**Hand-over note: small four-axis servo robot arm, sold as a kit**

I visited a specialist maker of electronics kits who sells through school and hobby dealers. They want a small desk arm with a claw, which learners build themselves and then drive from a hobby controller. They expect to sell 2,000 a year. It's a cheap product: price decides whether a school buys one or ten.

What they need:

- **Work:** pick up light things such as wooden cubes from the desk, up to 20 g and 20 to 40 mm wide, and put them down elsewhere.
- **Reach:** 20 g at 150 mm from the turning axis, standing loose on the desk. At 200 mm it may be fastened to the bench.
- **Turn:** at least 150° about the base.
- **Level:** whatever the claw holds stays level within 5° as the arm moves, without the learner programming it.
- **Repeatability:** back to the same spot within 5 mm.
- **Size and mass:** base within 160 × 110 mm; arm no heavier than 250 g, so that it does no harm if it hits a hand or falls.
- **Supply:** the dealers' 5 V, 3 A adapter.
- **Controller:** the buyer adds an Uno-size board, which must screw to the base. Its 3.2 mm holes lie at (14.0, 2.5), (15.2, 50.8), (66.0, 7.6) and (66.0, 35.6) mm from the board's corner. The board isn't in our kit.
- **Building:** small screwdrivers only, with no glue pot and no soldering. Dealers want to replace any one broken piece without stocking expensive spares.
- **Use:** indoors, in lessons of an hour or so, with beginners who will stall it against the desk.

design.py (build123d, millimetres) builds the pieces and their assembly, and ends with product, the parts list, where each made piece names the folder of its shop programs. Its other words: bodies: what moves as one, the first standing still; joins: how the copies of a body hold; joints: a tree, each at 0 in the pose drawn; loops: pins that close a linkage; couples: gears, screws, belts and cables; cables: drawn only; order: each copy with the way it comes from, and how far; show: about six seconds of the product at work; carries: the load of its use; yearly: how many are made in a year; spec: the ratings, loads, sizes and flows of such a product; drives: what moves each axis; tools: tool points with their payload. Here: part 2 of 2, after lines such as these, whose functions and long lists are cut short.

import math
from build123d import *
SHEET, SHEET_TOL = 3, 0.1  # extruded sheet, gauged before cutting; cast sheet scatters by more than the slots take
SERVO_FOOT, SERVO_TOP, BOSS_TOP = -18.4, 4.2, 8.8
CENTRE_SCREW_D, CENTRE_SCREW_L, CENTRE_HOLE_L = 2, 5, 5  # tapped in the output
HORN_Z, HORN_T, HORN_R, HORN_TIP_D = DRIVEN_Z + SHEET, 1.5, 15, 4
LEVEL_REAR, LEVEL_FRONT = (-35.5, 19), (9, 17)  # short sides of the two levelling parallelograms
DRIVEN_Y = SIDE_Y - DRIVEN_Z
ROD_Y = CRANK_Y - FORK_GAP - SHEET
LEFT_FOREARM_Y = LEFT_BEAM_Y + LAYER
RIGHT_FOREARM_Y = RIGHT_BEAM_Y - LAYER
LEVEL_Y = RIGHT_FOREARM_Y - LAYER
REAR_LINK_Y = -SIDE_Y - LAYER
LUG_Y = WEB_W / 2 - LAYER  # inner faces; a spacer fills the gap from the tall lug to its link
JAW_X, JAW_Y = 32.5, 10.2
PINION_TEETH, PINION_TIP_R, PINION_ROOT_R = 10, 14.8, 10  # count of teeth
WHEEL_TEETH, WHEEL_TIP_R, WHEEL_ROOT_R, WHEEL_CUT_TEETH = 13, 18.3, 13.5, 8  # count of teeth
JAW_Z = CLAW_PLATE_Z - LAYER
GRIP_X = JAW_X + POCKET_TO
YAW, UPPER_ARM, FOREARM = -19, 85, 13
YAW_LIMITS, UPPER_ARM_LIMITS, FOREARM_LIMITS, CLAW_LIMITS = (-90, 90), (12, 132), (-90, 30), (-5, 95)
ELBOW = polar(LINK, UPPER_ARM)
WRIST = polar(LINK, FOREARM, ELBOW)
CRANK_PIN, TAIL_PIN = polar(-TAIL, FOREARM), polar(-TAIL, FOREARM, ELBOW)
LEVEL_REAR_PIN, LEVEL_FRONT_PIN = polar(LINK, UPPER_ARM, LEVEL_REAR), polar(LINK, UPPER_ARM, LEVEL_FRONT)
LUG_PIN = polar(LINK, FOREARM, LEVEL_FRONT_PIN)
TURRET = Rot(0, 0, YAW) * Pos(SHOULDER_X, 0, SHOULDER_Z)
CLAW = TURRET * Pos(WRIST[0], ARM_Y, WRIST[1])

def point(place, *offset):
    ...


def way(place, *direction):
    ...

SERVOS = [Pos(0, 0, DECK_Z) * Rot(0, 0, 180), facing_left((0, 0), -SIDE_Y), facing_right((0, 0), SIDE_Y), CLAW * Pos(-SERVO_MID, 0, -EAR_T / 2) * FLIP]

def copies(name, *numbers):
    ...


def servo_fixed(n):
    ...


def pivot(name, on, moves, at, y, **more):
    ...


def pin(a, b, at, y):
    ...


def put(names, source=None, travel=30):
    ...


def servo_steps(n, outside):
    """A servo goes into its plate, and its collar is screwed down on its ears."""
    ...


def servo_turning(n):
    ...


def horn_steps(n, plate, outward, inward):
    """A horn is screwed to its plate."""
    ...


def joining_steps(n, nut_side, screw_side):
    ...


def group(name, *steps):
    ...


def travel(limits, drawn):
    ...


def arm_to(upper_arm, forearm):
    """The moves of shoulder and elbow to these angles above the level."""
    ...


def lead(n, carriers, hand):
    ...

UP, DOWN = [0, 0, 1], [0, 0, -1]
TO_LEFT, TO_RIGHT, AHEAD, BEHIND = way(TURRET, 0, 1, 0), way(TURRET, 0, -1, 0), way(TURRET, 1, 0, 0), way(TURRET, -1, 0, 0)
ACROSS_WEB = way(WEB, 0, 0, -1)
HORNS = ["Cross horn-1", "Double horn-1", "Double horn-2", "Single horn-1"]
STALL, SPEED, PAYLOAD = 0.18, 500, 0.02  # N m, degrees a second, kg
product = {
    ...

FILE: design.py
    "bodies": {
        "base": ["Base plate-1"],
        "turret": ["Turret floor-1", "Left side-1", "Right side-1", "Inner plate-1", *copies("Cross plate", 1, 2), *copies("Servo collar", 2, 3),
                   *servo_fixed(2), *servo_fixed(3), *servo_turning(1), *copies("Joining screw", 1, 2, 3, 4), *copies("Nut", 1, 2, 3, 4),
                   *copies("Screw M3x8", 3, 4, 5, 6), "Screw M3x6-4", "Screw M3x10-1"],
        "upper arm": ["Right beam-1", "Left beam-1", "Web-1", *servo_turning(2), *copies("Joining screw", 5, 6), *copies("Nut", 5, 6), "Screw M3x6-1", "Screw M3x10-2"],
        "crank": ["Crank-1", "Crank stay-1", *servo_turning(3), "Screw M3x10-8"],
        "push rod": ["Long link-1"],
        "left forearm": ["Left forearm-1", "Screw M3x6-2"],
        "right forearm": ["Right forearm-1"],
        "rear link": ["Long link-2"],
        "levelling plate": ["Levelling plate-1", "Spacer-1", "Screw M3x6-3", "Screw M3x10-3"],
        "upper link": ["Long link-3"],
        "claw": ["Claw collar-1", "Claw plate-1", "Short lug-1", "Tall lug-1", "Jaw strap-1", "Spacer-2", *servo_fixed(4),
                 *copies("Screw M3x8", 7, 8, 9, 10), *copies("Screw M3x10", 4, 5, 6, 7), *copies("Washer", 1, 2, 3), "Screw M3x14-1"],
        "claw pinion": ["Claw pinion-1", *servo_turning(4)],
        "right jaw": ["Right jaw-1", "Jaw wheel-1", "Spacer-3", "Washer-4", *copies("Screw M3x10", 9, 10)],
        "left jaw": ["Left jaw-1"],
    },
    "joins": [*[[name, f"Servo output-{n}", "press"] for n, name in enumerate(HORNS, 1)],
              *[[name, "Base plate-1", "glue"] for name in copies("Foot", 1, 2, 3, 4) + copies("Ring foot", 1, 2)]],  # self-adhesive
    "joints": [
        {"name": "base", "type": "hinge", "on": "base", "moves": "turret", "at": point(SERVOS[0], 0, 0, BOSS_TOP), "axis": UP, "range": travel(YAW_LIMITS, YAW)},
        # Each range is all the travel that the controller gives that servo. The elbow servo sets the forearm against the table, so not every pair of angles is free:
        # the controller also keeps to FOLD_LIMITS, and keeps the claw off the table
        pivot("shoulder", "turret", "upper arm", (0, 0), -DRIVEN_Y, range=travel(UPPER_ARM_LIMITS, UPPER_ARM)),
        pivot("elbow", "turret", "crank", (0, 0), DRIVEN_Y, range=travel(FOREARM_LIMITS, FOREARM)),
        pivot("crank pin", "crank", "push rod", CRANK_PIN, ROD_Y),
        pivot("left elbow pivot", "upper arm", "left forearm", ELBOW, LEFT_FOREARM_Y),
        pivot("right elbow pivot", "upper arm", "right forearm", ELBOW, RIGHT_FOREARM_Y),
        pivot("levelling pivot", "upper arm", "levelling plate", ELBOW, LEVEL_Y),
        pivot("ear pivot", "turret", "rear link", LEVEL_REAR, REAR_LINK_Y),
        pivot("upper link pivot", "levelling plate", "upper link", LEVEL_FRONT_PIN, RIGHT_FOREARM_Y),
        pivot("wrist", "left forearm", "claw", WRIST, LEFT_FOREARM_Y),
        {"name": "claw", "type": "hinge", "on": "claw", "moves": "claw pinion", "at": point(SERVOS[3], 0, 0, BOSS_TOP), "axis": UP, "range": list(CLAW_LIMITS)},
        {"name": "right jaw", "type": "hinge", "on": "claw", "moves": "right jaw", "at": point(CLAW, JAW_X, -JAW_Y, JAW_Z), "axis": UP},
        {"name": "left jaw", "type": "hinge", "on": "claw", "moves": "left jaw", "at": point(CLAW, JAW_X, JAW_Y, JAW_Z), "axis": UP},
    ],
    "loops": [
        pin("push rod", "left forearm", TAIL_PIN, ROD_Y),
        pin("rear link", "levelling plate", LEVEL_REAR_PIN, REAR_LINK_Y),
        pin("right forearm", "claw", WRIST, RIGHT_FOREARM_Y),
        pin("upper link", "claw", LUG_PIN, RIGHT_FOREARM_Y),
    ],
    "couples": [
        {"follows": "right jaw", "drive": "claw", "ratio": -PINION_TEETH / WHEEL_TEETH, "between": ["Jaw wheel-1", "Claw pinion-1"]},
        {"follows": "left jaw", "drive": "right jaw", "ratio": -1, "between": ["Left jaw-1", "Right jaw-1"]},
    ],
    "drives": [{"joint": joint, "by": [f"Servo case-{n}", f"Servo output-{n}"], "rated": STALL / 2, "peak": STALL, "speed": SPEED}
               for n, joint in enumerate(["base", "shoulder", "elbow", "claw"], 1)],
    # On its feet alone the arm stands empty in every pose, and carries its 20 g out to 170 mm; with an Uno and its shield on the base (45 g), out to 200 mm.
    # For 20 g further out, to 227 mm, it is screwed to the bench through the two ring feet, with 0.5 N of pull on a screw
    "tools": [{"on": "Claw plate-1", "at": point(CLAW, GRIP_X, 0, JAW_Z + SHEET / 2), "payload_kg": PAYLOAD}],
    # Supply: one rail, 5 V 3 A, from the user's adapter through the controller's servo headers; no controller is fitted, so the leads end at their plugs.
    # Each servo holds its own driver and potentiometer, and takes ground (brown), 5 V (red, 0.65 A stalled) and its pulse (orange) by its own lead:
    # base to pin 11, shoulder to 10, elbow to 9, claw to 6 through a 150 mm extension lead. There is no brake, other sensor or stop button: pulling the supply stops the arm.
    "cables": [*lead(0, [], 1), *lead(1, ["turret"] * 5, 1), *lead(2, ["turret"] * 4, -1), *lead(3, ["claw"] * 6 + ["turret"] * 2, 1)],
    "order": [
        # The tubes carry the deck level at its height.
        # Plate, tubes and deck are held together while each post screw is driven from below
        put("Base plate-1"),
        put(copies("Post tube", 1, 2, 3, 4), UP),
        group("deck", put("Deck-1"), *servo_steps(1, DOWN)),
        put("@deck", UP),
        put(copies("Post screw", 1, 2, 3, 4), DOWN),
        put(copies("Foot", 1, 2, 3, 4) + copies("Ring foot", 1, 2), DOWN),
        # The arm is built in a nest and goes onto the base servo last, so that no push or screw loads that spline.
        # Each horn goes on, to the nearest tooth, with its servo centred and its joint in the middle of its limits:
        # turret straight ahead, upper arm 72 degrees above the level, forearm 30 below it, claw pinion 45 from shut
        group("arm",
              # The nest's pocket holds floor and cross plates square until the right side is screwed on
              *horn_steps(1, "Turret floor-1", UP, DOWN),
              group("inner plate", put("Inner plate-1"), put("Screw M3x10-1", TO_RIGHT)),
              put("@inner plate", UP), put("Cross plate-1", AHEAD), put("Cross plate-2", BEHIND),
              group("right side", put("Right side-1"), *servo_steps(2, TO_RIGHT),
                    group("right beam", *horn_steps(2, "Right beam-1", TO_LEFT, TO_RIGHT)), put("@right beam", TO_LEFT), put("Centre screw-2", TO_LEFT)),
              put("@right side", TO_RIGHT), *joining_steps(1, AHEAD, TO_RIGHT), *joining_steps(2, BEHIND, TO_RIGHT),
              put("Web-1", TO_LEFT), *joining_steps(5, ACROSS_WEB, TO_RIGHT),
              put("Left beam-1", TO_LEFT), *joining_steps(6, ACROSS_WEB, TO_LEFT),
              group("left side", put("Left side-1"), *servo_steps(3, TO_LEFT),
                    # The centre screw is laid in the horn, captive behind the stay. A peg lines stay and horn up, and a slip of 0.1 mm paper on each side of the rod keeps its play, while the pin is driven
                    group("fork", *horn_steps(3, "Crank-1", TO_RIGHT, TO_LEFT), put("Centre screw-3", TO_RIGHT),
                          put("Long link-1", TO_RIGHT), put("Crank stay-1", TO_RIGHT), put("Screw M3x10-8", TO_LEFT)),
                    put("@fork", TO_RIGHT)),  # a PH0 driver through the stay's hole turns the centre screw, which draws the horn onto its spline
              put("@left side", TO_LEFT), *joining_steps(3, AHEAD, TO_LEFT), *joining_steps(4, BEHIND, TO_LEFT),
              put("Left forearm-1", UP), put("Screw M3x6-1", TO_LEFT), put("Screw M3x6-2", TO_LEFT),
              put("Right forearm-1", TO_RIGHT),
              group("levelling plate", put("Levelling plate-1"), put("Long link-3", TO_LEFT), put("Screw M3x6-3", TO_LEFT)),
              put("@levelling plate", TO_RIGHT), put("Screw M3x10-2", TO_RIGHT),
              put("Long link-2", TO_RIGHT), put("Screw M3x6-4", TO_RIGHT), put("Spacer-1", UP), put("Screw M3x10-3", TO_RIGHT),
              group("claw", put("Claw collar-1"), put("Short lug-1", DOWN),
                    {"put": ["Tall lug-1"], "path": [way(TURRET, 0, LUG_Y, 0), way(TURRET, -LEVEL_FRONT[0], 0, -LEVEL_FRONT[1]), [0, 0, -20]]},
                    put([*servo_fixed(4), "Servo output-4"], DOWN), put("Claw plate-1", DOWN), put(copies("Screw M3x8", 7, 8, 9, 10), UP),
                    put("Right jaw-1", DOWN), put("Left jaw-1", DOWN), put("Jaw strap-1", DOWN), put(["Screw M3x10-4", "Screw M3x14-1"], UP),
                    put("Spacer-3", DOWN), put("Washer-4", DOWN), put("Jaw wheel-1", DOWN), put("Screw M3x10-10", DOWN), put("Screw M3x10-9", DOWN),
                    group("pinion", *horn_steps(4, "Claw pinion-1", DOWN, UP)), put("@pinion", DOWN), put("Centre screw-4", DOWN)),
              put("@claw", AHEAD, 50), put("Washer-1", TO_LEFT), put("Screw M3x10-5", TO_LEFT), put("Washer-2", TO_RIGHT), put("Screw M3x10-6", TO_RIGHT),
              put("Spacer-2", UP), put("Washer-3", TO_RIGHT), put("Screw M3x10-7", TO_RIGHT)),
        put("@arm", UP),
        {"put": ["Centre screw-1"], "path": [[0, 0, CENTRE_SCREW_L + HORN_T], way(TURRET, 0, -SHEET, 0), [0, 0, 15]]},  # in under the inner plate's arch
        put(copies("Servo plug", 1, 2, 3, 4), UP, 2),  # each comes on its servo's lead, and goes through the collar ahead of the servo
    ],
    "show": [
        {"move": {"claw": 55, **arm_to(70, -17)}, "seconds": 0.9},
        {"move": arm_to(35, -72), "seconds": 1.1},
        {"move": {"claw": 8}, "seconds": 0.5},
        {"move": arm_to(90, -15), "seconds": 1},
        {"move": {"base": 60}, "seconds": 1.1},
        {"move": arm_to(38, -74), "seconds": 0.8},
        {"move": {"claw": 55}, "seconds": 0.4},
        {"move": {"base": 0, "shoulder": 0, "elbow": 0, "claw": 0}, "seconds": 1.2},
    ],
    "carries": [{"on": ["Left jaw-1", "Right jaw-1"], "newtons": PAYLOAD * 9.81}],
    "spec": {"grams": 210, "volts": 5},  # the mass is an estimate from plate areas and 9 g a servo
}
